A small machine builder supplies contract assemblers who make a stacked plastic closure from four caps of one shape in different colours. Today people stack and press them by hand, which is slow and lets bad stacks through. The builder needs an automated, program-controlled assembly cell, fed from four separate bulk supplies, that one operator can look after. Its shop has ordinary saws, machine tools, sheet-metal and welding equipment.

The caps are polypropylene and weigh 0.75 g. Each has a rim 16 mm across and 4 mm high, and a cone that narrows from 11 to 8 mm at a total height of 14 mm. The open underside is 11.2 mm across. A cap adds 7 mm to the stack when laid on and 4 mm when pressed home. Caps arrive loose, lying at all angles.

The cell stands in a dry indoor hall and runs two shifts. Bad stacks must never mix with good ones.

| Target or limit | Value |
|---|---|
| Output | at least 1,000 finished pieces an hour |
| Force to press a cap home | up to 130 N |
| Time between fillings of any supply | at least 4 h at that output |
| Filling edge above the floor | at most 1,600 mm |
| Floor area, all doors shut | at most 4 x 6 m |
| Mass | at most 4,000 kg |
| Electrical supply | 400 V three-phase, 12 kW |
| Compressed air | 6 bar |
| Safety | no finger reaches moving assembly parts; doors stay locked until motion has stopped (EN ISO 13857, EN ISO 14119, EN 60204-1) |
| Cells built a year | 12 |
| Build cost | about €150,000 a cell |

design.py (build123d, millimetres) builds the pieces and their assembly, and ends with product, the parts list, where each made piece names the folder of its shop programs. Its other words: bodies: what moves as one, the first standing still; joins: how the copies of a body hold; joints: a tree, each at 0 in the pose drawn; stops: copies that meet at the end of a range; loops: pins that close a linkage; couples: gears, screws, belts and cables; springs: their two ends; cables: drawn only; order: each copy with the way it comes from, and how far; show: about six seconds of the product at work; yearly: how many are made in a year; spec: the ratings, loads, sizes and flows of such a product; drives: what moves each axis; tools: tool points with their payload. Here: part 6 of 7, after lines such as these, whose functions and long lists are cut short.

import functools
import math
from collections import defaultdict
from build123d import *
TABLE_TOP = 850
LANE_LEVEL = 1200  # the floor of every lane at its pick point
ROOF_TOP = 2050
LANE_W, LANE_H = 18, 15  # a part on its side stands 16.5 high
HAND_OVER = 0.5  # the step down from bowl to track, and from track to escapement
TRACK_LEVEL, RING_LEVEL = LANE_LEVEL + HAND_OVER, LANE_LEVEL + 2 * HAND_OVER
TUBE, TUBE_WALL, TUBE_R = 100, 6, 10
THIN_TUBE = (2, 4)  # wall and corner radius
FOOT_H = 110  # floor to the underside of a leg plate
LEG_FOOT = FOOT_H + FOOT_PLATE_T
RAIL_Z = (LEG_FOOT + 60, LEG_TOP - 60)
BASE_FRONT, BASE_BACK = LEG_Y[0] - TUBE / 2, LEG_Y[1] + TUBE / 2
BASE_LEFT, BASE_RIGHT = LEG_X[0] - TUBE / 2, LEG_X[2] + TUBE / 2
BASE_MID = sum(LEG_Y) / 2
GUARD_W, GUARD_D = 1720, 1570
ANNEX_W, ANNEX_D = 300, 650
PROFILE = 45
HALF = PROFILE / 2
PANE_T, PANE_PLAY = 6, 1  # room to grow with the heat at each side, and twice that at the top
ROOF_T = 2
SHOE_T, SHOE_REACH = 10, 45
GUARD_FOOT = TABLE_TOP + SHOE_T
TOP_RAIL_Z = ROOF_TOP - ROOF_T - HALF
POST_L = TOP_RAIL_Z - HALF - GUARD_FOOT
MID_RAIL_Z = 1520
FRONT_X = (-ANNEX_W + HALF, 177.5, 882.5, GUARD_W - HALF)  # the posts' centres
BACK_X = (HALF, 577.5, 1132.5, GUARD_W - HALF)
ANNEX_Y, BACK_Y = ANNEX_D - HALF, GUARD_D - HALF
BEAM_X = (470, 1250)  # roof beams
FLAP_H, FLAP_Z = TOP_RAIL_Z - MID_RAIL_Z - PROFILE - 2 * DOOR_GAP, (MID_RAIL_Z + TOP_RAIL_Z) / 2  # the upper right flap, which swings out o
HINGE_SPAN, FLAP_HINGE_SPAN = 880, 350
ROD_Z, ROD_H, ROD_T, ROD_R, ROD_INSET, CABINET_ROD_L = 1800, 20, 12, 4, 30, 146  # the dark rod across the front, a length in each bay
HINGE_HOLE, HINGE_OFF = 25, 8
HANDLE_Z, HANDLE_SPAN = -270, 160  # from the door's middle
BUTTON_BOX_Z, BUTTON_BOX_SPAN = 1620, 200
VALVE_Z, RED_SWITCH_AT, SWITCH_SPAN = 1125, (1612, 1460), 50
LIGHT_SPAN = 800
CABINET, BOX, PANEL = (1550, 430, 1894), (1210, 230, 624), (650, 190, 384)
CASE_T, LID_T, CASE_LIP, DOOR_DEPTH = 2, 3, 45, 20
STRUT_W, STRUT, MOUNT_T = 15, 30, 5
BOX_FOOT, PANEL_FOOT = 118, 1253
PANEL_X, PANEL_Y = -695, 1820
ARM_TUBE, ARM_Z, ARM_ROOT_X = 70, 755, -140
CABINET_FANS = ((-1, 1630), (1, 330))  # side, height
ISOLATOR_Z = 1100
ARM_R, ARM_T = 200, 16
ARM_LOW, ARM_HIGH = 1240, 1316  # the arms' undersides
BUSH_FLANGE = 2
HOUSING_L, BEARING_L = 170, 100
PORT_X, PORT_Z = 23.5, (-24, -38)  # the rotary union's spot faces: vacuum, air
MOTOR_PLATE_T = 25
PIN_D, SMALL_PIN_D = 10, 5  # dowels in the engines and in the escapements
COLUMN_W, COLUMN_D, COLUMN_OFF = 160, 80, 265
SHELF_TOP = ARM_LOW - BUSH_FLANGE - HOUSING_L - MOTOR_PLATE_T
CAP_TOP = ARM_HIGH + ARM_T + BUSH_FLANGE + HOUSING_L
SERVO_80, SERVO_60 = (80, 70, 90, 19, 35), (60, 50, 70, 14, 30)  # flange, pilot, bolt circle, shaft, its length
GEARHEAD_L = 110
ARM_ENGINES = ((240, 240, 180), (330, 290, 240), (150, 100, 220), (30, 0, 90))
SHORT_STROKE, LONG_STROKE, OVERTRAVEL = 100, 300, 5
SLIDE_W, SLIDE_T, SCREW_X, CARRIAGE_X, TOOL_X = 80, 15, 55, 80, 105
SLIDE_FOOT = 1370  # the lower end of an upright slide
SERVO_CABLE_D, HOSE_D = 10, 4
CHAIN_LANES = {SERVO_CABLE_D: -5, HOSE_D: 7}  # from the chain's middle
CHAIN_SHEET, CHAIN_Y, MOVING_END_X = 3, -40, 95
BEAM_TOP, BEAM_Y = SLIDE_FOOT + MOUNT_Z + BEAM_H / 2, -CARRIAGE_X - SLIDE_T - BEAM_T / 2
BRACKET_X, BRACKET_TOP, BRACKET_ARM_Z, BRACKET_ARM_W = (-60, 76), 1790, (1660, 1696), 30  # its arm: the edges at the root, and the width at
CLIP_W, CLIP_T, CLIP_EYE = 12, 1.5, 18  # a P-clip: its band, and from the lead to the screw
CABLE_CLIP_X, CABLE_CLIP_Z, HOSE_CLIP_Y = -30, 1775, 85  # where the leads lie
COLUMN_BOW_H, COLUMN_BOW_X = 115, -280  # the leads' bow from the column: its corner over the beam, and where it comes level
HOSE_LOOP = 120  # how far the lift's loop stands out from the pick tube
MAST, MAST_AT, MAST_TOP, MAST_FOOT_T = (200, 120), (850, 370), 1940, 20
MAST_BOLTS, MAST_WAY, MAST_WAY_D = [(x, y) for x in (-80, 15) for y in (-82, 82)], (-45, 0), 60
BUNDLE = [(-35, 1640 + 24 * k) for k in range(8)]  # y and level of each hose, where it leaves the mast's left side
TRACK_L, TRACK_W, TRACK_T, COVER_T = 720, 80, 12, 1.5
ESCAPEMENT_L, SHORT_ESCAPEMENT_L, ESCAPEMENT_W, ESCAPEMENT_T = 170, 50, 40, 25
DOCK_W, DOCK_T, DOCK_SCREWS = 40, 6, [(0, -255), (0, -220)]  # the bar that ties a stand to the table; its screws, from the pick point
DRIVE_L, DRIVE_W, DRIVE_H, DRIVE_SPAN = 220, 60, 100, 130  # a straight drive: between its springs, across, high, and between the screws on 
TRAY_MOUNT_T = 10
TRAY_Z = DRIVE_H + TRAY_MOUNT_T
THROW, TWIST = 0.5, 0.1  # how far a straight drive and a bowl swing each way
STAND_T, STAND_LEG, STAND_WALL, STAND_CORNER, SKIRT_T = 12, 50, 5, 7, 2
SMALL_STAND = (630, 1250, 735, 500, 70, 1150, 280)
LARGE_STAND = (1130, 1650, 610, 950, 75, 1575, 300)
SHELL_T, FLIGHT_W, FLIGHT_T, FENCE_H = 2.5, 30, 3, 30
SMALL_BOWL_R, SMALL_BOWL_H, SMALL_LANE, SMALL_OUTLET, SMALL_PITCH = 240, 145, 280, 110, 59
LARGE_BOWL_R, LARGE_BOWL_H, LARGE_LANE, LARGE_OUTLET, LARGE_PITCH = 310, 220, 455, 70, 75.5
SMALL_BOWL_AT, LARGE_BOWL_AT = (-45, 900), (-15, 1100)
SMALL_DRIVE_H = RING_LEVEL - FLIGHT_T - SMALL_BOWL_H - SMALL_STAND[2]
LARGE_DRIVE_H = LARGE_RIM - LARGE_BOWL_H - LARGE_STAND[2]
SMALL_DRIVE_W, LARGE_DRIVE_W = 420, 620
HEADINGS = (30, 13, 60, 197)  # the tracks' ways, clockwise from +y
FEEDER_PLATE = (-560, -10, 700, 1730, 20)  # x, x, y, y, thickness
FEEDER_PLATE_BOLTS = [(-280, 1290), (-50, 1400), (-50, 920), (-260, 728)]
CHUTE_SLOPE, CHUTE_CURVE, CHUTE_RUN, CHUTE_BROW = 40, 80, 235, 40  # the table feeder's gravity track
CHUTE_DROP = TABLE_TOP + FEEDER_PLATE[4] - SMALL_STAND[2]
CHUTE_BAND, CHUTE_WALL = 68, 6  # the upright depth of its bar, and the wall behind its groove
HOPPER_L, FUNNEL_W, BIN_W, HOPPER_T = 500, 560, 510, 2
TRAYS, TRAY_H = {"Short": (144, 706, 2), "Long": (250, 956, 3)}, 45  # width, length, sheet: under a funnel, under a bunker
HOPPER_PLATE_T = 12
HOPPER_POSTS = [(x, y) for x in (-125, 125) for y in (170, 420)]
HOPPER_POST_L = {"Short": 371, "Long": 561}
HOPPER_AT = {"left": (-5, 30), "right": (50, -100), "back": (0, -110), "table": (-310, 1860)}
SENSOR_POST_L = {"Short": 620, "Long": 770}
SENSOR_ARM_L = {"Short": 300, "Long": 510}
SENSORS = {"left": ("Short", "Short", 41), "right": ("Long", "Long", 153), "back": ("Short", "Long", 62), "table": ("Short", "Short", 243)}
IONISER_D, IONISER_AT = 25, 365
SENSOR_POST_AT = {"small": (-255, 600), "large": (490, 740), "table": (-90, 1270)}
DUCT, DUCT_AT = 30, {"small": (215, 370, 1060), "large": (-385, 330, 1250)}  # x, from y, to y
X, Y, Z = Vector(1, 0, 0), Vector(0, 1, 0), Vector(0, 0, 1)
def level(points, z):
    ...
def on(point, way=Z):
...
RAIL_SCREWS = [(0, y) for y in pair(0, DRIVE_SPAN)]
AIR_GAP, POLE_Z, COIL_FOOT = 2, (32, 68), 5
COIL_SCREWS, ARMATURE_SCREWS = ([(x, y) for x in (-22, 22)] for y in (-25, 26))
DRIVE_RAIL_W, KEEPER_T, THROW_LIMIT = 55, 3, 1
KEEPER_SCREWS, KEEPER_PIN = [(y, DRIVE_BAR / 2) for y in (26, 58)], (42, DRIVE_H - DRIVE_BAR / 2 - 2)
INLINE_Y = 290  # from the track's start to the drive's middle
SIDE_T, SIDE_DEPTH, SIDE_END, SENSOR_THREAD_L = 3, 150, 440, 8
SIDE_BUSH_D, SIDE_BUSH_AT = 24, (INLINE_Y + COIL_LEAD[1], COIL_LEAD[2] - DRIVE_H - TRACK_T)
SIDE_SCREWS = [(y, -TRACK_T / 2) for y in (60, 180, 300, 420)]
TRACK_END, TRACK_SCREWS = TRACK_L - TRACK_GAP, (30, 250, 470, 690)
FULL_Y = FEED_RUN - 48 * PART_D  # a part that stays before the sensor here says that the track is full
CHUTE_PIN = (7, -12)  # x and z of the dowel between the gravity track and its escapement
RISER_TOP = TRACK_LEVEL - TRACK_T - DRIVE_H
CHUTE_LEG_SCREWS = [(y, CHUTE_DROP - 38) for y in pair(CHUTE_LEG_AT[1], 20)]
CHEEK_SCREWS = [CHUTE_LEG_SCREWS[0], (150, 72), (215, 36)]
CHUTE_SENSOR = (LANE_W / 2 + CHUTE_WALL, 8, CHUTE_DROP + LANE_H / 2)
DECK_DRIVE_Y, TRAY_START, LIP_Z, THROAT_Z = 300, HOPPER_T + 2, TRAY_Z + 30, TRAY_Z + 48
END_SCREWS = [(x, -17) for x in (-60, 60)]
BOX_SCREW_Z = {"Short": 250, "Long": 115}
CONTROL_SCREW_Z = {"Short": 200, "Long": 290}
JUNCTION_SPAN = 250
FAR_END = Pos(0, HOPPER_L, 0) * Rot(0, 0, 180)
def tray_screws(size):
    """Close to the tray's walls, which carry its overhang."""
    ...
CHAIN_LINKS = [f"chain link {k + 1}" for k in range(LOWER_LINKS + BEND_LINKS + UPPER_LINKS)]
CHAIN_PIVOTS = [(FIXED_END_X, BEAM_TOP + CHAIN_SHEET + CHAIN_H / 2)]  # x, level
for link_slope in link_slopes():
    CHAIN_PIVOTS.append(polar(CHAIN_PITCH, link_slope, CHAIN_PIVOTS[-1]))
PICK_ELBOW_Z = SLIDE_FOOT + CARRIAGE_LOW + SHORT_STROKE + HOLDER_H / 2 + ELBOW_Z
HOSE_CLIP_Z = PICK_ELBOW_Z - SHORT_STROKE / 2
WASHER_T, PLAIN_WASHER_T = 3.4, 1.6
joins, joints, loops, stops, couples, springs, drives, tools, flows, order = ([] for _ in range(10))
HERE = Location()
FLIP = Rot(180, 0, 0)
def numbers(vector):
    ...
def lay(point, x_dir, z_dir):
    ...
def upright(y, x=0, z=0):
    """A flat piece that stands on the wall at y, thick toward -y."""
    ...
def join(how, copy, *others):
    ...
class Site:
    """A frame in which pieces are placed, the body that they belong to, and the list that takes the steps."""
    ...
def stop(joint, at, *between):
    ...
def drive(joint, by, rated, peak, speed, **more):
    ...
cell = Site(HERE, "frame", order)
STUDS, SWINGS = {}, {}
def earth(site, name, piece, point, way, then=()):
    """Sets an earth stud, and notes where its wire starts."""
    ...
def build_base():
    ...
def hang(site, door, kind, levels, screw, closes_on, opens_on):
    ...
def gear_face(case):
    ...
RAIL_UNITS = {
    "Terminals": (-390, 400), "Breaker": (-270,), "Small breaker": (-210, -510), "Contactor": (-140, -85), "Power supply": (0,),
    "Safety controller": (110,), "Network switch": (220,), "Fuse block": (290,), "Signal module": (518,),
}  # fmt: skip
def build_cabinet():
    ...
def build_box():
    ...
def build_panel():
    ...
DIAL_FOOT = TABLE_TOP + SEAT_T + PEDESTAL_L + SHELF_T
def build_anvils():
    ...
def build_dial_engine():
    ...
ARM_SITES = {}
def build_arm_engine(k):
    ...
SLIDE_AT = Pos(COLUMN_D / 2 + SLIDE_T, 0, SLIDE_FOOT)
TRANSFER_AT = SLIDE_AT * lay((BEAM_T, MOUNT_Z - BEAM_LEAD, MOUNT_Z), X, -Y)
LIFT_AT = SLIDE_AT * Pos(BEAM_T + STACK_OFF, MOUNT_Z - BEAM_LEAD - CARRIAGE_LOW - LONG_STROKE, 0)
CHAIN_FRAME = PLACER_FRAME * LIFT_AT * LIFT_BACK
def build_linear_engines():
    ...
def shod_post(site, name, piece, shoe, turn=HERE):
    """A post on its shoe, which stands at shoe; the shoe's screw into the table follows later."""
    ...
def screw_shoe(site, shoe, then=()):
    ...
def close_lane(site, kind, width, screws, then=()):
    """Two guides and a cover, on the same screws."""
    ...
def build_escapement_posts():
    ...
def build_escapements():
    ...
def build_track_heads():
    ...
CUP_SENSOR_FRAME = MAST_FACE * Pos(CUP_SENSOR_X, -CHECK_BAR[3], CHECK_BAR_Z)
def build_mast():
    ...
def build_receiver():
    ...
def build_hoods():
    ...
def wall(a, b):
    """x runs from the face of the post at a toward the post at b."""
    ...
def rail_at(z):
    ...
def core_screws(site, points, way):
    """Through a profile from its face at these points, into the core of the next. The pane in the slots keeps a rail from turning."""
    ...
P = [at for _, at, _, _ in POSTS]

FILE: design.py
# first post, second post, rail, pane, and the posts through which the rail is screwed
WALLS = [
    (0, 1, "Front left rail", "Front left pane", (0, 1)),
    (2, 3, "Front right rail", "Front right pane", (2, 3)),
    (4, 5, "Annex back rail", "Annex back pane", (4,)),
    (5, 6, "Left rail", "Left pane", (5, 6)),
    (8, 9, "Back right rail", "Back right pane", (8, 9)),
]
CUBES = {0: 0, 3: 90, 4: -90, 5: 90, 6: -90, 9: 180}  # post: turn
UNDER_RAILS = {3: -60, 5: -100, 9: 100}  # post: how far aside its shoe's screw comes down
LEFT_HUNG = Rot(0, 180, 0)
DOORS = {
    "front door": ("Front door", Pos(FRONT_X[2] - HINGE_HOLE, 0, 0), Pos(FRONT_SWITCH_X[0], PROFILE, 0)),
    "annex door": ("Annex door", Pos(-ANNEX_W, HALF + HINGE_HOLE, 0) * Rot(0, 0, -90), Pos(FRONT_X[0] + HALF, ANNEX_SWITCH_Y, 0) * Rot(0, 0, -90)),
    "back left door": ("Back door", Pos(BACK_X[0] + HINGE_HOLE, GUARD_D, 0) * Rot(0, 0, 180), Pos(BACK_SWITCH_X[0], GUARD_D - PROFILE, 0) * Rot(0, 0, 180)),
    "back right door": ("Back door", Pos(BACK_X[1] + HINGE_HOLE, GUARD_D, 0) * Rot(0, 0, 180), Pos(BACK_SWITCH_X[1], GUARD_D - PROFILE, 0) * Rot(0, 0, 180)),
    "flap": ("Flap", Pos(FRONT_X[2] + HINGE_HOLE, 0, FLAP_Z) * LEFT_HUNG, Pos(FRONT_SWITCH_X[1], PROFILE, 0)),
}


def fit_rod(site, kind, sheet=PANE_T, screw=16, then=()):
    site.put(f"{kind} rod", way=-Y, travel=60)
    site.screws("Button screw", 5, screw, [(x, sheet, 0) for x in rod_screws(kind)], Y, then)


def guard_door(name, switch):
    kind, line, lock = DOORS[name]
    flap = kind == "Flap"
    site = cell.at(line if flap else line * Pos(0, 0, GUARD_FOOT + POST_L / 2))
    width, height = door_opening(kind)
    stile, far, foot = "Flap stile" if flap else "Door stile", -HINGE_HOLE - PROFILE - width, -height / 2 - PROFILE
    levels = pair(0, height + PROFILE)
    door = site.group(name, body=name)
    hinged_stile = door.put(stile, Pos(-HINGE_HOLE, HALF, foot) * Rot(0, 0, 180))
    rails = door.each(f"{kind} rail", [Pos(far + HALF, HALF, 0) * rail_at(z) for z in levels], -X)
    core_screws(door, [(HALF - HINGE_HOLE, HALF, z) for z in levels], X)
    turn, sill = (LEFT_HUNG, rails[1]) if flap else (HERE, rails[0])
    middle = Pos(far + HALF + width / 2, 0, 0) * turn
    join("rests", door.put(f"{kind} pane", middle * upright(HALF + PANE_T / 2, -width / 2, -height / 2), -X, width + 50), sill)
    door.put(stile, Pos(far, HALF, foot), -X)
    core_screws(door, [(far - HALF, HALF, z) for z in levels], -X)
    face = HALF - PANE_T / 2
    if flap:
        fit_rod(door.at(middle * Pos(0, face, ROD_Z - FLAP_Z)), "Flap")
    else:
        door.put("Handle", Pos(far, 0, HANDLE_Z), -Y)
        door.screws("Button screw", 6, 25, [(far, -LEAF_T, z) for z in pair(HANDLE_Z, HANDLE_SPAN)], -Y)
    if kind == "Front door":
        fit_rod(door.at(Pos(far + HALF + width / 2, face, ROD_Z - GUARD_FOOT - POST_L / 2)), "Door")
    tongue = Site(lock * Pos(0, 0, TOP_RAIL_Z + ACTUATOR_Z), name, door.steps)
    actuator = tongue.put("Door actuator", way=Y, travel=40)
    tongue.screws("Sunk screw", 6, 30, [(x, LEAF_T, 0) for x in pair(0, SWITCH_SPAN)], Y)
    hang(site, door, "Front hinge" if kind == "Front door" else "Hinge", pair(0, FLAP_HINGE_SPAN if flap else HINGE_SPAN), 25, (actuator, switch), hinged_stile)


def door_switch(site, place):
    switch = site.at(place)
    copy = switch.put("Door switch", way=Y, travel=60)
    switch.screws("Button screw", 6, 25, [(x, LEAF_T, 0) for x in pair(0, SWITCH_SPAN)], Y, [Z * -1300])
    return copy


def build_guard():
    guard = cell.group("guard")
    shoes = [shoe * Pos(0, 0, TABLE_TOP) for shoe in POST_SHOES]
    for k, (piece, _, turn, way) in enumerate(POSTS):
        guard.fit(shod_post(guard, f"post {k + 1}", piece, shoes[k], Rot(0, 0, turn - way)))
    for a, b, rail, sheet, screwed in WALLS:
        bay_site = guard.at(wall(P[a], P[b]))
        for z in [GUARD_FOOT + HALF] + [MID_RAIL_Z] * (rail == "Front right rail"):
            sill = bay_site.put(rail, rail_at(z), travel=POST_L)
            for k in screwed:
                core_screws(guard.at(Pos(*P[k], z) * Rot(0, 0, POSTS[k][2])), [(-HALF, 0, 0)], -X)
            if z != MID_RAIL_Z:
                join("rests", bay_site.put(sheet, upright(PANE_T / 2, 0, GUARD_FOOT + PROFILE), travel=POST_L), sill)
    corners = {k: guard.at(Pos(*P[k], TOP_RAIL_Z) * Rot(0, 0, turn)) for k, turn in CUBES.items()}
    seat = HALF - CORNER_WALL
    for corner in corners.values():
        corner.put("Corner cube")
        corner.screws("Button screw", 8, 30, [(0, 0, -seat)])
    top = [("Front top rail", P[0], P[3]), ("Back top rail", P[6], P[9]), ("Annex back rail", P[4], P[5]), ("Left rail", P[5], P[6])]
    for piece, a, b in [*top, ("Annex top rail", P[0], P[4]), ("Roof beam", P[3], P[9])]:
        guard.put(piece, wall(a, b) * rail_at(TOP_RAIL_Z))
    for corner in corners.values():
        for way in (X, Y):
            corner.screws("Button screw", 8, 30, [way * seat], -way, [-way * 30, Z * 100])
    for piece, x, end in (("Annex top rail", HALF, ANNEX_Y), *[("Roof beam", x, BACK_Y) for x in BEAM_X]):
        guard.put(piece, wall((x, HALF), (x, end)) * rail_at(TOP_RAIL_Z))
    core_screws(guard, [(*P[k], TOP_RAIL_Z + HALF) for k in range(len(P)) if k not in CUBES], Z)
    core_screws(guard, [(x, 0, TOP_RAIL_Z) for x in (HALF, *BEAM_X)], -Y)
    core_screws(guard, [(x, GUARD_D, TOP_RAIL_Z) for x in BEAM_X], Y)
    for x in BEAM_X:
        light = guard.at(Pos(x, GUARD_D / 2, TOP_RAIL_Z - HALF))
        light.put("Light bar", way=-Z, travel=60)
        light.screws("Button screw", 6, 25, [(0, y, -LUG_T) for y in pair(0, LIGHT_SPAN)], -Z)
    switches = {name: door_switch(guard, place * Pos(0, 0, TOP_RAIL_Z)) for name, (_, _, place) in DOORS.items()}
    fit_rod(guard.at(Pos(sum(FRONT_X[:2]) / 2, HALF - PANE_T / 2, ROD_Z)), "Left", then=[Z * -1300])
    release = guard.at(Pos(RED_SWITCH_AT[0], HALF - PANE_T / 2, RED_SWITCH_AT[1]))
    release.put("Release button", way=-Y, travel=60)
    release.screws("Button screw", 5, 16, [(x, PANE_T, z) for x, _, z in RELEASE_SCREWS], Y, [Z * -1300])
    valve = guard.at(Pos(FRONT_X[2], PROFILE, VALVE_Z))
    valve.put("Dump valve", way=Y, travel=60)
    valve.screws("Button screw", 6, 25, [(0, LEAF_T, z) for z in pair(0, SWITCH_SPAN)], Y)
    buttons = guard.at(Pos(FRONT_X[1], 0, BUTTON_BOX_Z))
    buttons.put("Button box", way=-Y)
    buttons.screws("Button screw", 6, 25, [(0, -LEAF_T, z) for z in pair(0, BUTTON_BOX_SPAN)], -Y)
    knobs = [on((BUTTON_BOX_X + 20, -40, z), -Y) for z in BUTTON_Z]
    buttons.each("Push button", knobs[:-1], -Y, 60)
    buttons.each("Stop button", knobs[-1:], -Y, 60)
    cell.fit(guard, travel=1300)
    for k, shoe in enumerate(shoes):
        screw_shoe(cell, shoe, [X * UNDER_RAILS[k], Z * 1300] if k in UNDER_RAILS else ())
    for name, switch in switches.items():
        guard_door(name, switch)


def build_roof():
    for piece, screws in (("Roof", ROOF_SCREWS), ("Annex roof", ANNEX_ROOF_SCREWS)):
        cell.put(piece, Pos(0, 0, ROOF_TOP - ROOF_T))
        cell.screws("Button screw", 6, 25, level(screws, ROOF_TOP))
    join("snap", "Roof-1", *cell.each("Roof grommet", [Pos(*at, ROOF_TOP) for at in ROOF_LEADS], travel=20))
    for piece, place, screws in [*[("Display", frame, DISPLAY_HOLES) for frame in DISPLAY_FRAMES], ("Horn", HORN_FRAME, HORN_HOLES)]:
        fitting = cell.at(place * Pos(0, 0, ROOF_TOP))
        fitting.put(piece)
        fitting.screws("Button screw", 6, 25, level(screws, LUG_T))


def build_stand(site, size, stand):
    _, _, top, _, y0, y1, low = stand
    x, near, far = stand_legs(stand)
    corners = [(side, y) for side in (-1, 1) for y in (near, far)]
    deck = site.put(f"{size} stand top", Pos(0, 0, top - STAND_T))
    legs = site.each(f"{size} stand leg", [Pos(side * x, y, LEG_FOOT) * Rot(0, 0, 90 - 90 * side) for side, y in corners], -Z, 100)
    join("weld", deck, *legs)
    z = top - STAND_T - STAND_LEG / 2
    sides = site.each(f"{size} side rail", [lay((side * x, near + STAND_LEG / 2, z), Z, Y) for side in (-1, 1)], -Z, 700)
    ends = site.each(f"{size} end rail", [lay((STAND_LEG / 2 - x, y, z), Z, X) for y in (near, far)], -Z, 700)
    for rail, a, b in zip(sides + ends, (0, 2, 0, 1), (1, 3, 2, 3)):
        join("weld", rail, legs[a], legs[b])
    for turn, leg in ((0, legs[2]), (180, legs[1])):
        join("weld", site.put(f"{size} skirt", Pos(0, (y0 + y1) / 2, low) * Rot(0, 0, turn), -Z, 700), deck, leg)
    for leg, foot in zip(legs, site.each("Foot plate", [Pos(side * x, y, FOOT_H) * Rot(0, 0, 90 - 90 * side) for side, y in corners], -Z, 60)):
        join("weld", leg, foot)
    site.each("Levelling foot", [Pos(side * (x + FOOT_OFF), y, 0) for side, y in corners], -Z, 80)
    duct_x, *duct_ends = DUCT_AT[size.lower()]
    pipe = site.put(f"{size} duct", lay((duct_x, duct_ends[0], top + DUCT / 2), Z, Y))
    join("weld", deck, pipe)
    for y, way in zip(duct_ends, (-Y, Y)):
        join("press", pipe, site.put("Duct bush", lay((duct_x, y, top + DUCT / 2), Z, way), way, 20))


def clamp_leaf(site):
    site.put("Clamp bar", travel=20)
    site.screws("Cap screw", 6, 25, level(CLAMP_HOLES, CLAMP_T))


def straight_drive(site, name, gauge):
    """A straight vibratory drive that is built up on this site's origin. Its screws, like all on the feeders, are set with thread locker."""
    base, rail, t = site.group(name + " drive"), site.group(name + " rail", body=name), SPRING_T[gauge]
    base.put("Drive base")
    coil = base.put("Magnet coil")
    base.screws("Cap screw", 5, 20, level(COIL_SCREWS, DRIVE_BAR + COIL_FOOT))
    for seat in map(base.at, SPRING_SEATS):
        foot, head = (seat.point(0, y, t / 2) for y in CLAMP_AT)
        springs.append({"copy": seat.put(f"{gauge} leaf spring", travel=20), "from": [site.body, foot], "to": [name, head]})
        clamp_leaf(seat.at(Pos(0, CLAMP_AT[0], t)))
    site.fit(base)
    site.screws("Cap screw", 6, 30, level(BASE_BOLTS, DRIVE_BAR))
    rail.put("Drive rail")
    armature = rail.put("Armature", way=-Z, travel=60)
    rail.screws("Cap screw", 5, 20, level(ARMATURE_SCREWS, DRIVE_H - DRIVE_BAR - COIL_FOOT), -Z)
    site.fit(rail, X, 80, [Z * 300])
    for seat in SPRING_SEATS:
        clamp_leaf(site.at(seat * Pos(0, CLAMP_AT[1], t), name))
    for side, x in zip((-1, 1), pair(-KEEPER_T / 2, DRIVE_W + KEEPER_T)):
        (pin,) = site.at(body=name).screws("Cap screw", 5, 8, [(side * DRIVE_RAIL_W / 2, *KEEPER_PIN)], X * side)
        keeper = site.put("Stop plate", lay((x, 0, 0), Y, X), X * side, 20)
        site.screws("Button screw", 5, 10, [(side * (DRIVE_W / 2 + KEEPER_T), *at) for at in KEEPER_SCREWS], X * side)
        stop(name, side * THROW_LIMIT, pin, keeper)
    site.joint(name, "slide", Y, (0, 0, DRIVE_H), range=[-THROW_LIMIT, THROW_LIMIT])
    drive(name, (coil, armature), 240, 400, 190)  # the solenoid keeps up a resonance and holds no position
    SWINGS[name] = THROW

def build_track(site, name, size, stand):
    """The site's origin is on the floor under the track's start."""
    riser = site.group(name + " riser")
    foot = riser.put("Riser foot", Pos(0, 0, stand[2]))
    web = riser.put(f"{size} riser web", lay((-RISER_T / 2, 0, stand[2] + RISER_T), Y, X))
    join("weld", web, foot, riser.put("Riser top", Pos(0, INLINE_Y, RISER_TOP - RISER_T)), riser.put("Docking bar", Pos(0, 0, TABLE_TOP), Y))
    site.fit(riser)
    site.screws("Cap screw", 8, 20, level(RISER_BOLTS, stand[2] + RISER_T))
    straight_drive(site.at(Pos(0, INLINE_Y, RISER_TOP)), name, "Thin")
    lane = site.at(Pos(0, 0, TRACK_LEVEL), name)
    track = lane.put("Track")
    lane.screws("Sunk screw", 6, 25, level(shifted(RAIL_SCREWS, (0, INLINE_Y)), 0))
    for side, x in zip((-1, 1), pair(-SIDE_T / 2, TRACK_W + SIDE_T)):
        plate = lane.put("Track side", lay((x, 0, 0), Y, X), X * side, 40)
        lane.screws("Cap screw", 4, 16, [(side * (TRACK_W / 2 + SIDE_T), y, z) for y, z in SIDE_SCREWS], X * side)
    join("snap", plate, lane.put("Side bush", on((TRACK_W / 2 + SIDE_T, *SIDE_BUSH_AT), X), X, 20))
    join("rests", lane.put("Track row"), track)
    close_lane(lane, "Track", TRACK_W, TRACK_SCREWS)
    lane.put("Track sensor", on((TRACK_W / 2, FULL_Y, LANE_H / 2), X), X, 20)


FLOOR_CROWN = SHELL_T + SHELL_CORNER + CONE_RISE + CONE_T / 2
SEAM = 0.05  # degrees left open for a weld


def tool_bowl(top, size, ring, arrival):
    """The site's origin is on the top track's face; the parts reach it at the angle arrival."""
    _, lane, _, hand, entry = TOOLING[size]
    wall = top.group(f"{top.body} fence")
    fence_copy = wall.put(f"{size} fence")
    join("weld", fence_copy, wall.put(f"{size} selector", Pos(0, 0, SELECTOR_Z)), wall.put(f"{size} wiper", Pos(0, 0, LANE_H)))
    top.fit(wall)
    rail = top.put(f"{size} inner rail")
    join("weld", ring, fence_copy, rail, top.put(f"{size} entry rail", Rot(0, 0, arrival) * Pos(entry - CASE_T / 2, hand, 0) * Rot(0, 0, 90 * hand)))
    join("weld", top.put(f"{size} outlet cover", Pos(hand * (lane - CASE_T / 2), 0, LANE_H)), fence_copy, rail)


def build_bowl(site, name, size, turn=HERE, colour=None):
    """The site's origin is under the bowl's drive."""
    small = size == "Small"
    width, height = (SMALL_DRIVE_W, SMALL_DRIVE_H) if small else (LARGE_DRIVE_W, LARGE_DRIVE_H)
    parts = site.unit([(f"{size} bowl drive", HERE), (f"{size} bowl mount", Pos(0, 0, height) * turn, name)], Z)
    site.screws("Cap screw", 8, 20, level(drive_bolts(width), DRIVE_SOLE_T))
    seat = site.at(Pos(0, 0, height) * turn, name)
    bowl = seat.group(name)
    shell = bowl.put(f"{size} bowl")
    dome = [bowl.put("Bowl boss", Pos(0, 0, SHELL_T)), bowl.put(f"{size} bowl floor", Pos(0, 0, FLOOR_CROWN) * FLIP)]
    rim, (_, pitch, turns, hand) = (SMALL_BOWL_H, SMALL_FLIGHT) if small else (LARGE_BOWL_H, LARGE_FLIGHT)
    end = 90 - SEAM if small else LANDING_AT + SEAM
    r = SMALL_BOWL_R if small else LARGE_BOWL_R
    inner = math.sqrt(r**2 - (RAMP_L / 2) ** 2) - RAMP_W - 0.5
    middle = end - hand * (turns * 360 + math.degrees(math.atan((RAMP_L / 2 + 0.3) / inner)))
    foot = Rot(0, 0, middle) * Pos(inner + RAMP_W / 2, -hand * RAMP_L / 2, SHELL_T + SHELL_CORNER + CONE_T) * Rot(0, 0, 90 - 90 * hand)
    join("weld", dome[1], bowl.put("Ramp", foot))
    spiral = bowl.put(f"{size} flight", Pos(0, 0, rim + FLIGHT_T / 2 - pitch * turns) * Rot(0, 0, end - hand * turns * 360))
    lane_z = RING_Z[size]
    ring = bowl.put(f"{size} top track", Pos(0, 0, lane_z), Z if small else -Z)
    braces = [] if small else bowl.each("Ring brace", [Pos(0, 0, lane_z) * Rot(0, 0, 180 - angle) for angle in BRACE_ANGLES], -Z)
    catcher = bowl.group(name + " pan", Pos(0, 0, lane_z - PAN_DROP[size]))
    pan = catcher.put(f"{size} return pan")
    window = Rot(0, 0, RETURN_ANGLE[size] + hand * math.degrees(RETURN_D / 2 / r)) * Pos(r + SHELL_T + 3, 0, CASE_T / 2)
    join("weld", pan, catcher.put(f"{size} return guide", window * Rot(0, 0, hand * (GUIDE_LEAN - 90))))
    if not small:
        join("weld", catcher.put("Large pan wall", Pos(0, 0, CASE_T / 2)), pan, ring)
    bowl.fit(catcher, -Z)
    join("weld", shell, *dome, spiral, ring, pan)
    for brace in braces:
        join("weld", brace, shell, ring)
    _, pitch, turns, _ = OUTER_FLIGHT
    arrival = 90 if small else ARRIVAL - SEAM
    tool_bowl(bowl.at(Pos(0, 0, lane_z + FLIGHT_T)), size, ring, arrival)
    if not small:
        start = Pos(0, 0, rim - pitch * turns) * Rot(0, 0, arrival)
        outer = bowl.put("Outer flight", start * Pos(0, 0, FLIGHT_T / 2))
        join("weld", outer, shell, bowl.put("Outer flight wall", start * Pos(0, 0, OUTER_WALL_H / 2)))
        join("weld", ring, bowl.put("Large entry rail", Rot(0, 0, arrival) * Pos(OUTER_WALL[0], -1, lane_z + FLIGHT_T) * Rot(0, 0, -90)))
        join("weld", shell, bowl.put("Balance weight", Pos(0, 0, WEIGHT_Z) * Rot(0, 0, WEIGHT_AT), -Z))
        over = bowl.at(Pos(0, 0, rim) * Rot(0, 0, LANDING_AT))
        join("weld", over.put("Landing"), shell, over.put("Landing rail", Pos(LANDING_RAIL_R - CASE_T / 2, -1, FLIGHT_T) * Rot(0, 0, -90)))
    seat.fit(bowl, Vector(-hand * 45, -20, 0), 1, [Z * 400])
    seat.screws("Cap screw", 12, 55, level(BOWL_SCREWS, SHELL_T + BOSS_H))
    seat.put("Lock washer", Pos(0, 0, SHELL_T + BOSS_H))
    seat.screws("Bolt", 16, 60, [(0, 0, SHELL_T + BOSS_H + WASHER_T)])
    if colour:
        join("rests", seat.put(f"{colour} bowl load", Pos(0, 0, FLOOR_CROWN + CONE_T / 2)), dome[1])
    if colour in ("Blue", "White"):
        join("rests", seat.put(f"{colour} ring row", Pos(0, 0, lane_z + FLIGHT_T)), ring)
    site.joint(name, "hinge", point=(0, 0, height), range=[-TWIST, TWIST])
    SWINGS[name] = TWIST
    drive(name, parts, *((60, 100) if small else (180, 300)), 38)  # the magnet's torque is an estimate; it holds no position


def sensor_frame(name, at, z):
    """The top of a sensor's post, turned along its arm."""
    post, _, way = SENSORS[name]
    return Pos(*at, z + SHOE_T + SENSOR_POST_L[post]) * Rot(0, 0, way)


def level_sensor(site, name, at, z):
    (post, size, _), shoe = SENSORS[name], Pos(*at, z)
    site.fit(shod_post(site, name + " sensor post", f"{post} sensor post", shoe))
    screw_shoe(site, shoe)
    arm = site.at(sensor_frame(name, at, z))
    arm.put(f"{size} sensor arm", travel=100)
    arm.screws("Cap screw", 8, 30, [(0, 0, SHOE_T)])
    arm.put("Level sensor", Pos(SENSOR_ARM_L[size], 0, SHOE_T), travel=60)
    if name == "right":
        arm.put("Ioniser", Pos(IONISER_AT, 0, SHOE_T))
        arm.screws("Set screw", 4, 6, [(IONISER_AT, IONISER_D / 2 + 6, SHOE_T / 2)], Y, [Z * 300])


def build_hopper(site, name, kind, posts, tray_size, box_side, colour=None):
    """The site's origin is on the stand's top, under the hopper's near end."""
    tower, deck_z = site.group(name + " posts"), 2 * HOPPER_PLATE_T + HOPPER_POST_L[posts]
    tower.put("Hopper sole")
    tower.each(f"{posts} hopper post", [Pos(*at, HOPPER_PLATE_T) for at in HOPPER_POSTS])
    tower.screws("Sunk screw", 8, 30, level(HOPPER_POSTS, 0), -Z)
    site.fit(tower)
    site.screws("Cap screw", 8, 25, level(HOPPER_BOLTS, HOPPER_PLATE_T))
    (x, near), (_, far) = HOPPER_POSTS[2:]
    for piece, place in (
        ("Junction box", Pos(box_side * (x + HALF), (near + far) / 2, BOX_SCREW_Z[posts]) * Rot(0, 0, 90 * box_side)),
        ("Hopper controller", Pos(0, near - HALF, CONTROL_SCREW_Z[posts])),
    ):
        strap = site.at(Pos(0, 0, HOPPER_PLATE_T) * place)
        strap.put(piece, way=-Y, travel=100)
        strap.screws("Button screw", 6, 25, [(along, -LEAF_T, 0) for along in pair(0, JUNCTION_SPAN)], -Y)
    deck = site.at(Pos(0, 0, deck_z))
    deck.put("Hopper deck", Pos(0, 0, -HOPPER_PLATE_T))
    deck.screws("Sunk screw", 8, 30, level(HOPPER_POSTS, 0))
    straight_drive(deck.at(Pos(0, DECK_DRIVE_Y, 0)), name + " tray", "Thick" if tray_size == "Long" else "Thin")
    mount = deck.at(Pos(0, DECK_DRIVE_Y, DRIVE_H), name + " tray")
    mount.put(f"{tray_size} tray mount")
    mount.screws("Sunk screw", 6, 25, level(RAIL_SCREWS, TRAY_MOUNT_T))
    body = deck.group(name)
    back = body.put(f"{kind} back")
    both = [Pos(0, HOPPER_L / 2, 0) * Rot(0, 0, turn) for turn in (0, 180)]
    slopes = body.each("Funnel side" if kind == "Funnel" else "Bunker floor", both, Y)
    walls = body.each("Bunker side", both, Y, HOPPER_L + 50) if kind == "Bunker" else []
    for end in (back, body.put(f"{kind} front", FAR_END, Y)):
        join("weld", end, *slopes, *walls)
    deck.fit(body)
    deck.screws("Button screw", 6, 12, level(END_SCREWS + seen_from(FAR_END, END_SCREWS), HOPPER_T))
    tray_site = deck.at(Pos(0, 0, TRAY_Z), name + " tray")
    tray_site.put(f"{tray_size} tray", way=Y, travel=HOPPER_L - TRAY_START + 1, then=[Z * 900])
    tray_site.screws("Button screw", 6, 16, level(shifted(tray_screws(tray_size), (0, DECK_DRIVE_Y)), TRAYS[tray_size][2]))
    if colour:
        join("rests", deck.put(f"{colour} parts", Pos(0, HOPPER_L / 2, 0)), *slopes)


# frame, size, hopper, its posts, its tray, the junction box's side, the parts in the hopper and in the bowl
FEEDERS = {
    "left": (LEFT_FRAME, "Small", "Funnel", "Short", "Short", 1, "Blue", "Blue"),
    "right": (RIGHT_FRAME, "Large", "Bunker", "Long", "Long", -1, "White", "White"),
    "back": (BACK_FRAME, "Small", "Bunker", "Short", "Long", 1, None, "Blue"),
}


UNDER_TRACKS = {"left": -205, "right": 110, "back": -150}  # how far aside a docking bar's screws come down


def build_feeder(name):
    frame, size, kind, posts, tray_size, box_side, in_hopper, in_bowl = FEEDERS[name]
    stand, bowl_at, track_at = (SMALL_STAND, SMALL_BOWL_AT, SMALL_TRACK_AT) if size == "Small" else (LARGE_STAND, LARGE_BOWL_AT, LARGE_TRACK_AT)
    feeder = cell.group(f"{name} feeder", frame)
    build_stand(feeder, size, stand)
    earth(feeder, name, "Deck earth stud", (*DECK_STUDS[name], stand[2]), Z)
    build_track(feeder.at(Pos(*track_at, 0)), f"{name} track", size, stand)
    build_bowl(feeder.at(Pos(*bowl_at, stand[2])), f"{name} bowl", size, colour=in_bowl)
    build_hopper(feeder.at(Pos(*HOPPER_AT[name], stand[2])), f"{name} hopper", kind, posts, tray_size, box_side, in_hopper)
    level_sensor(feeder, name, SENSOR_POST_AT[size.lower()], stand[2])
    cell.at(frame).fit(feeder, -Y, 800)
    pick = cell.at(frame * Pos(track_at[0], track_at[1] + FEED_RUN, TABLE_TOP))
    pick.screws("Sunk screw", 6, 25, level(DOCK_SCREWS, DOCK_T), then=[X * UNDER_TRACKS[name], Z * 1300])


def build_table_feeder():
    top = TABLE_TOP + FEEDER_PLATE[4]
    cell.put("Feeder plate", Pos(0, 0, TABLE_TOP), -X, 700)
    earth(cell, "table", "Deck earth stud", (*DECK_STUDS["table"], top), Z)
    cell.screws("Cap screw", 12, 45, level(FEEDER_PLATE_BOLTS, top))
    line = cell.at(CHUTE_FRAME)
    leg = line.group("gravity track leg", Pos(0, 0, top))
    join("weld", leg.put("Gravity track foot"), leg.put("Gravity track leg", Pos(*CHUTE_LEG_AT, RISER_T)))
    line.fit(leg)
    line.screws("Cap screw", 8, 25, level(CHUTE_LEG_HOLES, top + RISER_T))
    chute = line.group("gravity track", Pos(0, 0, TRACK_LEVEL))
    chute.pins(chute.put("Gravity track"), SMALL_PIN_D, 16, [(CHUTE_PIN[0], CHUTE_RUN + 5, CHUTE_PIN[1] - HAND_OVER)], Y)
    chute.put("Gravity track cheek", way=-X, travel=20)
    chute.screws("Button screw", 6, 10, [(-LANE_W / 2 - CASE_T, y, z) for y, z in CHEEK_SCREWS], -X)
    chute.put("Track sensor", on(CHUTE_SENSOR, X), X, 20)
    line.fit(chute, -Y, 5.5, [Vector(0, -CHUTE_RUN, CHUTE_DROP) / 2, Z * 900])
    line.screws("Cap screw", 6, 12, [(LANE_W / 2 + CHUTE_WALL + THIN_TUBE[0], y, TRACK_LEVEL + z) for y, z in CHUTE_LEG_SCREWS], X, [X * 20, Z * 900])
    build_bowl(cell.at(Pos(*TABLE_BOWL_AT, top)), "table bowl", "Small", Rot(0, 0, -HEADINGS[2]), "Table")
    build_hopper(cell.at(TABLE_HOPPER_FRAME * Pos(0, 0, top)), "table hopper", "Funnel", "Short", "Short", 1)
    level_sensor(cell, "table", SENSOR_POST_AT["table"], top)


build_base()
build_anvils()
build_escapement_posts()
build_cabinet()
build_box()
build_mast()
build_dial_engine()
for engine_number in range(len(ARM_ENGINES)):
    build_arm_engine(engine_number)
build_escapements()
build_linear_engines()
build_receiver()
build_hoods()
build_track_heads()
build_guard()
build_table_feeder()
build_panel()
for feeder_name in FEEDERS:
    build_feeder(feeder_name)
build_roof()
for tub in cell.each("Bin", [Pos(x, BIN_Y, RAIL_Z[0] + TUBE / 2 + SHELF_SHEET) for x, _ in CHUTE_AT], Y, 1100):
    join("rests", tub, "Bin shelf-1")


# ---------------------------------------------------------------- cables and hoses
# 400 V, three phases with neutral and earth, 32 A, in 6 mm2 (14 across, the mains cable 16): mains cable, gland, isolator, terminals, the 32 A breaker,
#   the two safety contactors in series, and three 10 A breakers. Each of these feeds four drives in 1.5 mm2 (8 across, good for 13 A;
#   they take 8 A at most, and 24 A for some hundredths of a second). Drives and feeders together take 21 + 7 A.
#   Twelve servo drives of 4 A (12 A peak) each feed one motor by one hybrid cable
#   with power, earth, encoder and brake cores: drives 1 to 8 the arms and 9 the dial (2 A, 6 A peak), 10 the press, 11 the
#   transfer, 12 the lift (1 A, 3 A peak, and a 24 V brake of 0.4 A on the drive's brake output).
# 230 V, 10 A a phase: behind the contactors, the second small breaker feeds the four feed controllers in the box. One lead goes from
#   each to its feeder's junction box, and on to the bowl drive (2 to 4 A), the inline drive (0.3 A), the hopper controller with its
#   tray drive (0.6 A), the level sensor and the track sensor, which stops the bowl when the track is full. The controllers give the
#   sensors, the large bowl's ioniser and the box's two fans their 24 V.
# 24 V, 20 A: ahead of the contactors, the first small breaker feeds the power supply, and this the fuse block. Its channels serve the
#   safety controller with the door locks (2 A), the network switch and the screen (1 A), the drives' logic and brakes (3 A), the
#   signal module with the displays, stack light and horn (5.5 A) and, by the terminals, the seven engine computers (4.4 A), lights and
#   cabinet fans (2.3 A) and the interface board, which fuses the valve block (1 A) and the four part sensors. The channels to the
#   terminals are drawn as one lead
# Signals: each engine computer runs its drives by EtherCAT. Through the network switch it reaches the other computers, the screen, the
#   signal module (three tiers of the stack light, the horn, the displays' text, the cup sensor) and, by one lead into the box, the valve block's
#   node (nine ejectors, nine blow-offs, eight tool valves, nine vacuum switches) and from there the feed controllers (run, stop, full).
# Earth: from the terminals to studs of their own on the cabinet, the base frame and, with the feeders' leads, on the box and on each
#   feeder's deck; each steel door has its own wire. The guard and the operator panel carry only 24 V.
# Stop circuit: both stop buttons and the five door locks go to the safety controller on two channels, and the red release button on
#   the front right pane asks it for a stop or resets it. It stops in category 1: the drives brake under power, each pair of arms on one
#   ramp (an arm in 15 ms and 9 degrees, the dial in 50 ms); after 0.3 s it takes their torque off, so that the brakes close, drops both
#   contactors, which stops the feeders too, and opens the dump valve, so that the tools rise. If the mains fail, the drives short the
#   windings. Springs keep the doors locked until all drives report standstill; no torque is given until all five are locked again.
# Air, 6 bar: inlet, dump valve, receiver, air unit, valve block. One 4 mm hose goes from there to each of the nine suction cups, and one at
#   1.5 bar to each of the eight tool cylinders. Those of the upper arms rise inside the mast and fan out from its side.
# The lift's servo cable and the pick tube's hose are polyurethane leads for energy chains. Both ends of the transfer's chain clamp them, and
#   then a clip each on the chain bracket; from its clip, at the middle of the lift's stroke, the hose reaches the pick tube in a free loop.
# The cables' plugs, and the ties that hold them along the frame, are left off

cables = []
BLACK_LEAD, GREY_LEAD, MOTOR_LEAD, EARTH_LEAD = "black rubber", "#6d7072 plastic", "#e8761c plastic", "#8fb52c plastic"
BLUE_LEAD, YELLOW_LEAD, NET_LEAD, HOSE = "#2356b0 plastic", "#c9c23a plastic", "#3c9a4a plastic", "#dfe6f2 plastic"


def cable(d, finish, corners, body="frame", bend=5):
    """A cable past corners that are rounded to so many diameters; a corner on another body is (body, point), a guide (body, point, way)."""
    held = [c if isinstance(c, tuple) and isinstance(c[0], str) else (body, c) for c in corners]
    points = [Vector(*p) for _, p, *_ in held]
    runs = [b - a for a, b in zip(points, points[1:])]
    through = [(held[0][0], points[0], runs[0])]
    for k, (before, after) in enumerate(zip(runs, runs[1:])):
        reach = bend * d * math.tan(math.radians(before.get_angle(after)) / 2)
        reach = min(reach, before.length * (0.97 if k == 0 else 0.49), after.length * (0.97 if k == len(runs) - 2 else 0.49))
        if len(held[k + 1]) == 3:
            through.append(held[k + 1])
        elif reach > 0.5:
            through += [(held[k + 1][0], points[k + 1] + run.normalized() * side * reach, run) for run, side in ((before, -1), (after, 1))]
    through.append((held[-1][0], points[-1], runs[-1]))
    cables.append({"d": d, "finish": finish, "through": [[name, numbers(p), numbers(run.normalized())] for name, p, run in through]})


def within(frame, *points):
    return [(frame * Pos(*p)).position for p in points]


def at_level(point, z):
    return Vector(point.X, point.Y, z)


GEAR_X = BASE_RIGHT + CABINET[1] - gear_face(CABINET)
UNDER_TABLE, UNDER_ROOF = CABINET_FOOT + CABINET_ENTRY[1], CABINET_FOOT + CABINET_TOP_ENTRY[1] - 5
BOX_GEAR_X, BOX_LANE = BASE_LEFT - BOX[1] + gear_face(BOX), BOX_FOOT + BOX_ENTRY[1]
COLUMN_WAY = COLUMN_OFF - 8


def gear(along, z, out):
    """A point in front of the cabinet's mounting plate."""
    return Vector(GEAR_X + out, BASE_MID + along, CABINET_FOOT + z)


def terminal(piece, k=0, along=0, top=True):
    half = {"Terminals": 32, "Breaker": 44, "Small breaker": 44, "Fuse block": 45, "Contactor": 43, "Power supply": 62, "Safety controller": 50, "Network switch": 65, "Signal module": 50}[piece]
    return gear(RAIL_UNITS[piece][k] + along, DIN_Z + (half if top else -half), 25)


def jumper(d, finish, a, b, way, out):
    """A lead between two sockets that face the same way."""
    far = max(a.dot(way), b.dot(way)) + out
    cable(d, finish, [a, *[p + way * (far - p.dot(way)) for p in (a, b)], b])


def from_cabinet(start, slot, z):
    """Down from a socket, and out under the table."""
    y = BASE_MID + slot
    return [start, at_level(start, start.Z - 60), Vector(start.X, y, z + 90), Vector(start.X, y, z), Vector(BASE_RIGHT - 160, y, z)]


def wire_cabinet():
    gland, isolator = within(CABINET_FRAME, (*MAINS_AT, 0), (CABINET[0] / 2 - 40, FAN_Y, ISOLATOR_Z - CABINET_FOOT))
    floor = at_level(gland, 8)
    cable(16, BLACK_LEAD, [floor + X * 700, floor, at_level(gland, 450), isolator - Z * 300, isolator - Z * 23])
    feed = terminal("Terminals", 1, 50, False)
    cable(14, BLACK_LEAD, [isolator + Z * 23, at_level(isolator, feed.Z - 110), feed - Z * 110, feed])
    jumper(14, BLACK_LEAD, terminal("Terminals", 1, 50), terminal("Breaker", 0), Z, 150)
    jumper(8, BLACK_LEAD, terminal("Terminals", 1, 30), terminal("Small breaker", 0), Z, 125)
    jumper(14, BLACK_LEAD, terminal("Breaker", 0, 0, False), terminal("Contactor", 0, 0, False), -Z, 90)
    jumper(14, BLACK_LEAD, terminal("Contactor", 0, -16), terminal("Contactor", 1, 16), Z, 60)
    jumper(6, BLACK_LEAD, terminal("Small breaker", 0, 10, False), terminal("Power supply", 0, -20, False), -Z, 40)
    jumper(8, BLACK_LEAD, terminal("Contactor", 1, 3, False), terminal("Small breaker", 1, 0, False), -Z, 110)
    jumper(8, BLUE_LEAD, terminal("Power supply"), terminal("Fuse block", 0, 12), Z, 70)
    jumper(5, BLUE_LEAD, terminal("Fuse block", 0, -12), terminal("Network switch", 0, -25), Z, 35)
    for k, (piece, along) in enumerate((("Safety controller", 5), ("Terminals", 60)), 1):
        jumper(5, BLUE_LEAD, terminal("Fuse block", 0, 10 * k - 15, False), terminal(piece, 0, along, False), -Z, 30 + 48 * k)
    for k in (0, 1):
        jumper(5, YELLOW_LEAD, terminal("Safety controller", 0, 12 * k - 30, False), terminal("Contactor", k, 14, False), -Z, 66 + 10 * k)
    power = [gear(x, z, 186) for x, z in DRIVE_AT]
    start = terminal("Contactor", 1, -8, False)
    branches = [gear(x, LOW_DIN_Z - 44, 25) for x in BRANCH_X]
    first = branches[0] - Y * 12
    cable(14, BLACK_LEAD, [start, start - Z * 120, start + Vector(260, 0, -120), first + Vector(260, 0, -70), first - Z * 70, first])
    for a, b in zip(branches, branches[1:]):
        jumper(14, BLACK_LEAD, a + Y * 12, b - Y * 12, -Z, 70)
    for breaker, plug in zip(branches, power[::BRANCH]):
        out = breaker + Z * 88
        cable(8, BLACK_LEAD, [out, out + Z * 45, out + Vector(220, 0, 45), plug + Vector(60, -6, 0), plug - Y * 6])
    start = terminal("Fuse block", 0, -15, False)
    cable(5, BLUE_LEAD, [start, start - Z * 45, start + Vector(235, 0, -45), power[-1] + Vector(75, 6, -55), power[-1] + Vector(0, 6, -55)])
    jumper(5, BLUE_LEAD, terminal("Fuse block"), terminal("Signal module", 0, -30), Z, 55)
    jumper(5, NET_LEAD, terminal("Network switch", 0, 25, False), terminal("Signal module", 0, 0, False), -Z, 40)
    for k, (a, b) in enumerate(zip(power, power[1:]), 1):
        if k % BRANCH:
            jumper(8, BLACK_LEAD, a + Y * 6, b - Y * 6, X, 40)
        jumper(5, BLUE_LEAD, a + Vector(0, 6, -55), b + Vector(0, -6, -55), X, 30)
        jumper(4, YELLOW_LEAD, a + Vector(0, 7, 65), b + Vector(0, -7, 65), X, 25)
    start = terminal("Safety controller", 0, 20, False)
    cable(4, YELLOW_LEAD, [start, start - Z * 60, start + Vector(220, 0, -60), power[-1] + Vector(60, 7, 65), power[-1] + Vector(0, 7, 65)])
    computers = [gear(x, z, 135) for x, z in COMPUTER_AT]
    for k, (computer, first_drive) in enumerate(zip(computers, (0, 2, 4, 6, 8, 9, 10))):
        jumper(5, NET_LEAD, computer - Z * 45, power[first_drive] + Z * 48, X, 50)
        port = gear(RAIL_UNITS["Network switch"][0], DIN_Z + 12 * k - 36, 110)
        jumper(5, NET_LEAD, computer + Z * 45, port, X, 40)
    for k in (0, 2, 4, 6, 10):
        jumper(5, NET_LEAD, power[k] + Vector(0, 7, 48), power[k + 1] + Z * 48, X, 30)
    for a, b in zip(computers, computers[1:]):
        jumper(5, BLUE_LEAD, a + Y * 4, b - Y * 4, X, 30)
    supply = [gear(RAIL_UNITS["Terminals"][0] + 20 * k, DIN_Z, 52) for k in range(4)]
    jumper(5, BLUE_LEAD, supply[0], computers[0] - Y * 4, X, 40)
    jumper(5, BLUE_LEAD, supply[1], board_socket(0), X, 60)
    jumper(5, GREY_LEAD, board_socket(6), computers[0] + Vector(0, -6, 45), X, 30)
    for socket, (side, z) in zip(supply[2:], CABINET_FANS):
        hub, behind = within(CABINET_FRAME, (side * (CABINET[0] / 2 - 60), FAN_Y, z), (side * (CABINET[0] / 2 - 110), FAN_Y, z))
        cable(4, GREY_LEAD, [socket, socket + X * 300, Vector(socket.X + 300, behind.Y, behind.Z), behind, hub])
    for k, (frame, points) in enumerate([(CABINET_DISPLAY, roof_lead()), (CABINET_LIGHT, [(0, 0, POLE_H + 18), (0, 0, -60)])]):
        way = within(CABINET_FRAME * Pos(0, 0, CABINET[2] + LID_T) * frame, *points)
        end = terminal("Signal module", 0, 20 + 10 * k)
        cable(6, BLACK_LEAD, [*way, at_level(end, way[-1].Z), end])


def board_socket(k):
    return gear(BOARD_AT[0] + BOARD_SOCKETS[k][0], BOARD_AT[1] + BOARD_SOCKETS[k][1], STANDOFF_L - MOUNT_T + BOARD_T)


def roof_lead():
    x, y = DISPLAY_LEAD
    return [(x, 53, 50), (x, y, 50), (x, y, UNDER_ROOF - ROOF_TOP)]


def motor_cable(k, way):
    """From drive k to a motor; the way starts over the table's cut-out, and ends at the plug."""
    start = gear(DRIVE_AT[k][0], DRIVE_AT[k][1] - 76, 178)
    first = way[0][1] if isinstance(way[0], tuple) else way[0]
    cable(SERVO_CABLE_D, MOTOR_LEAD, [*from_cabinet(start, 30 * k - 165, UNDER_TABLE + 28), at_level(first, UNDER_TABLE + 28), *way])


def hose(k, way, air=False, bend=5):
    """From ejector k of the valve block, or from the tool valve beside it; the way starts over the table's cut-out."""
    y, z = BASE_MID - VALVES_AT[0] - 25 + 8 * k, BOX_LANE - 12 + 6 * air
    port = Vector(BOX_GEAR_X - 25 + 12 * air, y, BOX_FOOT + VALVES_AT[1] - VALVES_SPAN / 2 + 10)
    lane = (440 if way[0].Y < UNLOAD_AT[1] else 880) + 8 * k
    drop = Vector(BASE_LEFT + 190, lane, UNDER_TABLE - 20 + 6 * air)
    cable(HOSE_D, HOSE, [port, at_level(port, z), Vector(BASE_LEFT + 130, y, z), at_level(drop, z + 60), drop, drop + X * 200, at_level(way[0], drop.Z), *way], bend=bend)


OVER_HEADS = MAST_TOP - 20


def bundle_way(k, end):
    """Up inside the mast, out through grommet k, and in a bow up to the level at which the hose crosses to its engine."""
    y, z = BUNDLE[k]
    x, side, bow = MAST_WAY[0] - 18 + 5 * k, 6 * (k % 2) - 12, 14 * k - MAST[0] / 2 - 180
    way = [(x, side, TABLE_TOP), (x, side, MAST_FOOT + 100), (x + 70, y, MAST_FOOT + 400), (x + 70, y, z), (bow, y, z), (bow, y, end.Z)]
    return within(Pos(*MAST_AT, 0), *way, *[(bow, MAST[1], end.Z)] * (end.Y > MAST_AT[1]))

def chain_way(d, slot, *beyond):
    """Up the pick and place column, in a bow down to the tray, through every link of the energy chain, and on over its bracket."""
    y, (_, low), (_, high) = CHAIN_Y + CHAIN_LANES[d], CHAIN_PIVOTS[0], CHAIN_PIVOTS[-1]
    rising = within(PLACER_FRAME, (0, slot, TABLE_TOP), (0, slot, BEAM_TOP + COLUMN_BOW_H))
    landing, *pivots = within(CHAIN_FRAME, (COLUMN_BOW_X, y, low), *[(x, y, z) for x, z in CHAIN_PIVOTS])
    links = [(name, (a + b) / 2, b - a) for name, a, b in zip(CHAIN_LINKS, pivots, pivots[1:])]
    carried = [("transfer", p) for p in within(CHAIN_FRAME, (beyond[0][0], y, high), *beyond)]
    return [*rising, landing, ("frame", pivots[0], X), *links, ("transfer", pivots[-1], -X), *carried]


def wire_engines():
    plug = SERVO_80[0] / 2 + PLUG_H / 2
    low_plug, high_plug = SHELF_TOP - ARM_MOTOR_L + 10, CAP_TOP + MOTOR_PLATE_T + ARM_MOTOR_L - 10
    port_x = PORT_X + ELBOW_Z
    for k, frame in enumerate(ARM_FRAMES):
        motor_cable(2 * k, within(frame, (plug, 0, TABLE_TOP), (plug, 0, low_plug)))
        motor_cable(2 * k + 1, within(frame, (COLUMN_WAY, -8, TABLE_TOP), (COLUMN_WAY, -8, high_plug + 70), (plug, 0, high_plug + 70), (plug, 0, high_plug)))
        for air, z in enumerate(PORT_Z):
            x, y, low, high = 8 * air, 80 - 8 * air, ARM_LOW - BUSH_FLANGE + z, CAP_TOP - HOUSING_L - z
            rising = [(x, 54, TABLE_TOP), (x, 54, SHELF_TOP - 100), (port_x, y, SHELF_TOP - 30), (port_x, y, low), (port_x, ELBOW_REACH, low)]
            hose(2 * k, within(frame, *rising), air)
            beside = HOOD_W / 2 + 14
            falling = within(frame, *[(60 + 2 * x, beside, end) for end in (OVER_HEADS + x, high + 90)], (port_x, y, high), (port_x, ELBOW_REACH, high))
            hose(2 * k + 1, bundle_way(2 * (3 - k) + air, falling[0]) + falling, air, 20)
    for name, arm in ARM_SITES.items():
        near, far = (ARM_T + ELBOW_Z, ARM_T + FITTING_Z) if name.startswith("lower") else (-ELBOW_Z, FITTING_Z - BARREL_L)
        for y in CHANNEL_Y:
            cable(4, HOSE, within(arm.frame, (ELBOW_REACH, y, near), (70, y, near), (150, y, far), (ARM_R - FITTING_REACH, y, far)), name)
    dial_plug = DIAL_FOOT - GEARHEAD_L - ARM_MOTOR_L + 10
    motor_cable(8, within(DIAL_FRAME, (plug, 0, dial_plug - 40), (plug, 0, dial_plug)))
    plug = SCREW_X + SERVO_60[0] / 2 + PLUG_H / 2
    short, long = (slide_length(stroke) + SLIDE_MOTOR_L - 10 for stroke in (SHORT_STROKE, LONG_STROKE))
    over = SLIDE_FOOT + short + 60
    motor_cable(9, within(PRESS_FRAME, (0, 0, TABLE_TOP), (0, 0, over)) + within(PRESS_FRAME * SLIDE_AT, (plug, 0, short + 60), (plug, 0, short)))
    end, out = within(PLACER_FRAME * TRANSFER_AT, (plug, 0, long), (plug, 0, long + 70))
    motor_cable(10, [*within(PLACER_FRAME, (0, -12, TABLE_TOP), (0, -12, over - 80), (70, -200, over - 80)), at_level(out, over - 80), out, end])
    lift = PLACER_FRAME * LIFT_AT
    y = -CHAIN_SHEET - CLIP_T - SERVO_CABLE_D / 2
    carried = chain_way(SERVO_CABLE_D, 2, (CABLE_CLIP_X, y, CABLE_CLIP_Z - 20), (CABLE_CLIP_X, y, over))
    motor_cable(11, [*carried, *[("transfer", p) for p in within(lift, (plug, 0, short + 60), (plug, 0, short))]])
    x, tip = BRACKET_X[0] - CHAIN_SHEET - CLIP_T - HOSE_D / 2, TOOL_OFF + HOSE_LOOP
    carried = chain_way(HOSE_D, 16, (x, HOSE_CLIP_Y - 20, HOSE_CLIP_Z))
    *bow, port = within(CHAIN_FRAME, *level([(x, tip + x / 2), (x / 2, tip), (0, tip + x / 2)], HOSE_CLIP_Z), (0, TOOL_OFF + ELBOW_REACH, PICK_ELBOW_Z))
    hose(8, [*carried, *[("transfer", p, way) for p, way in zip(bow, (Y, X, -Y))], ("lift", port)])
    for k, (pick, frame) in enumerate(zip(PICK_FRAMES, ARM_FRAMES)):
        (tail,), socket = within(pick, (0, 0, LANE_LEVEL - ESCAPEMENT_T - 30)), board_socket(k + 1)
        way = within(frame, (-52, 0, TABLE_TOP), (-52, 0, SHELF_TOP - 110), (-85, 0, SHELF_TOP - 80), (-85, 0, SHELF_TOP + 60))
        lead = from_cabinet(socket + X * (235 + 6 * k), 8 * k - 190, UNDER_TABLE - 25)
        cable(4, YELLOW_LEAD, [socket, *lead, at_level(way[0], UNDER_TABLE - 25), *way, at_level(tail, SHELF_TOP + 60), tail])
    start, (tail,) = terminal("Signal module", 0, 20, False), within(CUP_SENSOR_FRAME, (0, -14, 22))
    way = within(ARM_FRAMES[0], (-14, 54, TABLE_TOP), (-14, 54, TABLE_TOP + 75))
    lead = from_cabinet(start + Vector(280, 0, -70), -150, UNDER_TABLE - 25)
    cable(4, YELLOW_LEAD, [start, start - Z * 70, *lead, at_level(way[0], UNDER_TABLE - 25), *way, at_level(tail, way[1].Z), tail])


def wire_guard():
    def switch_lead(place):
        return within(place * Pos(0, 0, TOP_RAIL_Z), (52, 13, -12), (85, 13, -12), (85, 90, UNDER_ROOF - TOP_RAIL_Z), (85, 360, UNDER_ROOF - TOP_RAIL_Z))

    def through_pane(x, z, y=0):
        return [Vector(x, y, z), Vector(x, 90, z), Vector(x, 90, UNDER_ROOF), Vector(min(x, GUARD_W - 300), 300, UNDER_ROOF)]

    guards = [switch_lead(place) for _, _, place in DOORS.values()] + [through_pane(BUTTON_LEAD_X, BUTTON_BOX_Z)]
    low, high = within(CABINET_FRAME, *[(WALL_DUCT_AT[0], CABINET[1] + WALL_DUCT[1] / 2, z) for z in pair(WALL_DUCT_AT[1], WALL_DUCT[2] + 120)])
    guards.append([*through_pane(*RED_SWITCH_AT, HALF - PANE_T / 2)[:2], low, high, Vector(GUARD_W - 300, high.Y, UNDER_ROOF)])
    guards.append(within(Pos(FRONT_X[2], PROFILE, 0), (VALVE_X, VALVE_Y, VALVE_Z + 38), (VALVE_X, VALVE_Y, VALVE_Z + 80), (0, 12, VALVE_Z + 130), (0, 12, UNDER_ROOF), (200, 300, UNDER_ROOF)))
    lamps = [within(frame * Pos(0, 0, ROOF_TOP), *roof_lead()) for frame in DISPLAY_FRAMES]
    lamps.append(within(HORN_FRAME, (*HORN_LEAD, ROOF_TOP + 14), (*HORN_LEAD, UNDER_ROOF)))
    light_y, light_z = (GUARD_D - LIGHT_SPAN) / 2 + 15, TOP_RAIL_Z - HALF - 18
    lamps += [[Vector(x, light_y, light_z), Vector(x, light_y - 50, light_z), Vector(x + 80, light_y - 50, UNDER_ROOF)] for x in BEAM_X]
    ends = [terminal("Signal module", 0, 10 * k - 20) for k in range(len(ROOF_LEADS))] + [terminal("Terminals", 0, 15 * k) for k in range(len(BEAM_X))]
    ends += [terminal("Safety controller", 0, 10 * k - 35) for k in range(len(guards))]
    for k, (way, end) in enumerate(zip(lamps + guards, ends)):
        y = BASE_MID - 65 + 10 * k
        inside = [Vector(GUARD_W - 150, y, UNDER_ROOF), Vector(end.X + 45, y, UNDER_ROOF), Vector(end.X + 45, y, UNDER_ROOF - 65), end + Z * 50, end]
        cable(6, YELLOW_LEAD if k >= len(lamps) else GREY_LEAD, way + inside)
    plug_x, plug_z = SCREEN_CUT[0] / 2 - 8, SCREEN_Z + 8 - SCREEN_CUT[1] / 2  # the screen's sockets are at the lower corners of its back
    screen = within(PANEL_FRAME, (-plug_x, 46, plug_z), (-plug_x, PANEL[1] / 2, plug_z), (7, PANEL[1] / 2, plug_z))
    buttons = within(PANEL_FRAME, (PANEL_BUTTONS[-1][0], 28, 70), (PANEL_BUTTONS[-1][0], PANEL[1] / 2, 70), (0, PANEL[1] / 2, 70))
    keys = [x for x, _ in PANEL_BUTTONS[:-1]]
    for a, b in zip(keys, keys[1:]):
        jumper(4, GREY_LEAD, *within(PANEL_FRAME, (a + 4, 28, 70), (b - 4, 28, 70)), X, 25)
    jumper(4, GREY_LEAD, *within(PANEL_FRAME, (keys[-1] + 4, 28, 70), (plug_x, 46, plug_z)), X, 25)
    supply = within(PANEL_FRAME, (-plug_x, 46, plug_z + 14), (-plug_x, PANEL[1] / 2, plug_z + 14), (0, PANEL[1] / 2, plug_z + 14))
    leads = [(screen, terminal("Network switch", 0, 0, False), NET_LEAD), (supply, terminal("Fuse block", 0, 15, False), BLUE_LEAD), (buttons, terminal("Safety controller", 0, 38, False), YELLOW_LEAD)]
    for side, (start, end, finish) in enumerate(leads, -1):
        y, z, x = PANEL_Y + 7 * side, ARM_Z, ARM_ROOT_X + 7 * side
        arm = [Vector(PANEL_X, y, PANEL_FOOT - 40), Vector(PANEL_X, y, z), Vector(x, y, z), Vector(x, BASE_BACK - 200, z), Vector(x + 300, BASE_BACK - 180, UNDER_TABLE - 25)]
        lead = [end, end - Z * 50, *from_cabinet(end + Vector(290, 0, -50), 180 + 7 * side, UNDER_TABLE - 25)]
        cable(6, finish, [*start, *arm, Vector(BASE_RIGHT - 400, BASE_BACK - 180, UNDER_TABLE - 25), *lead[::-1]])
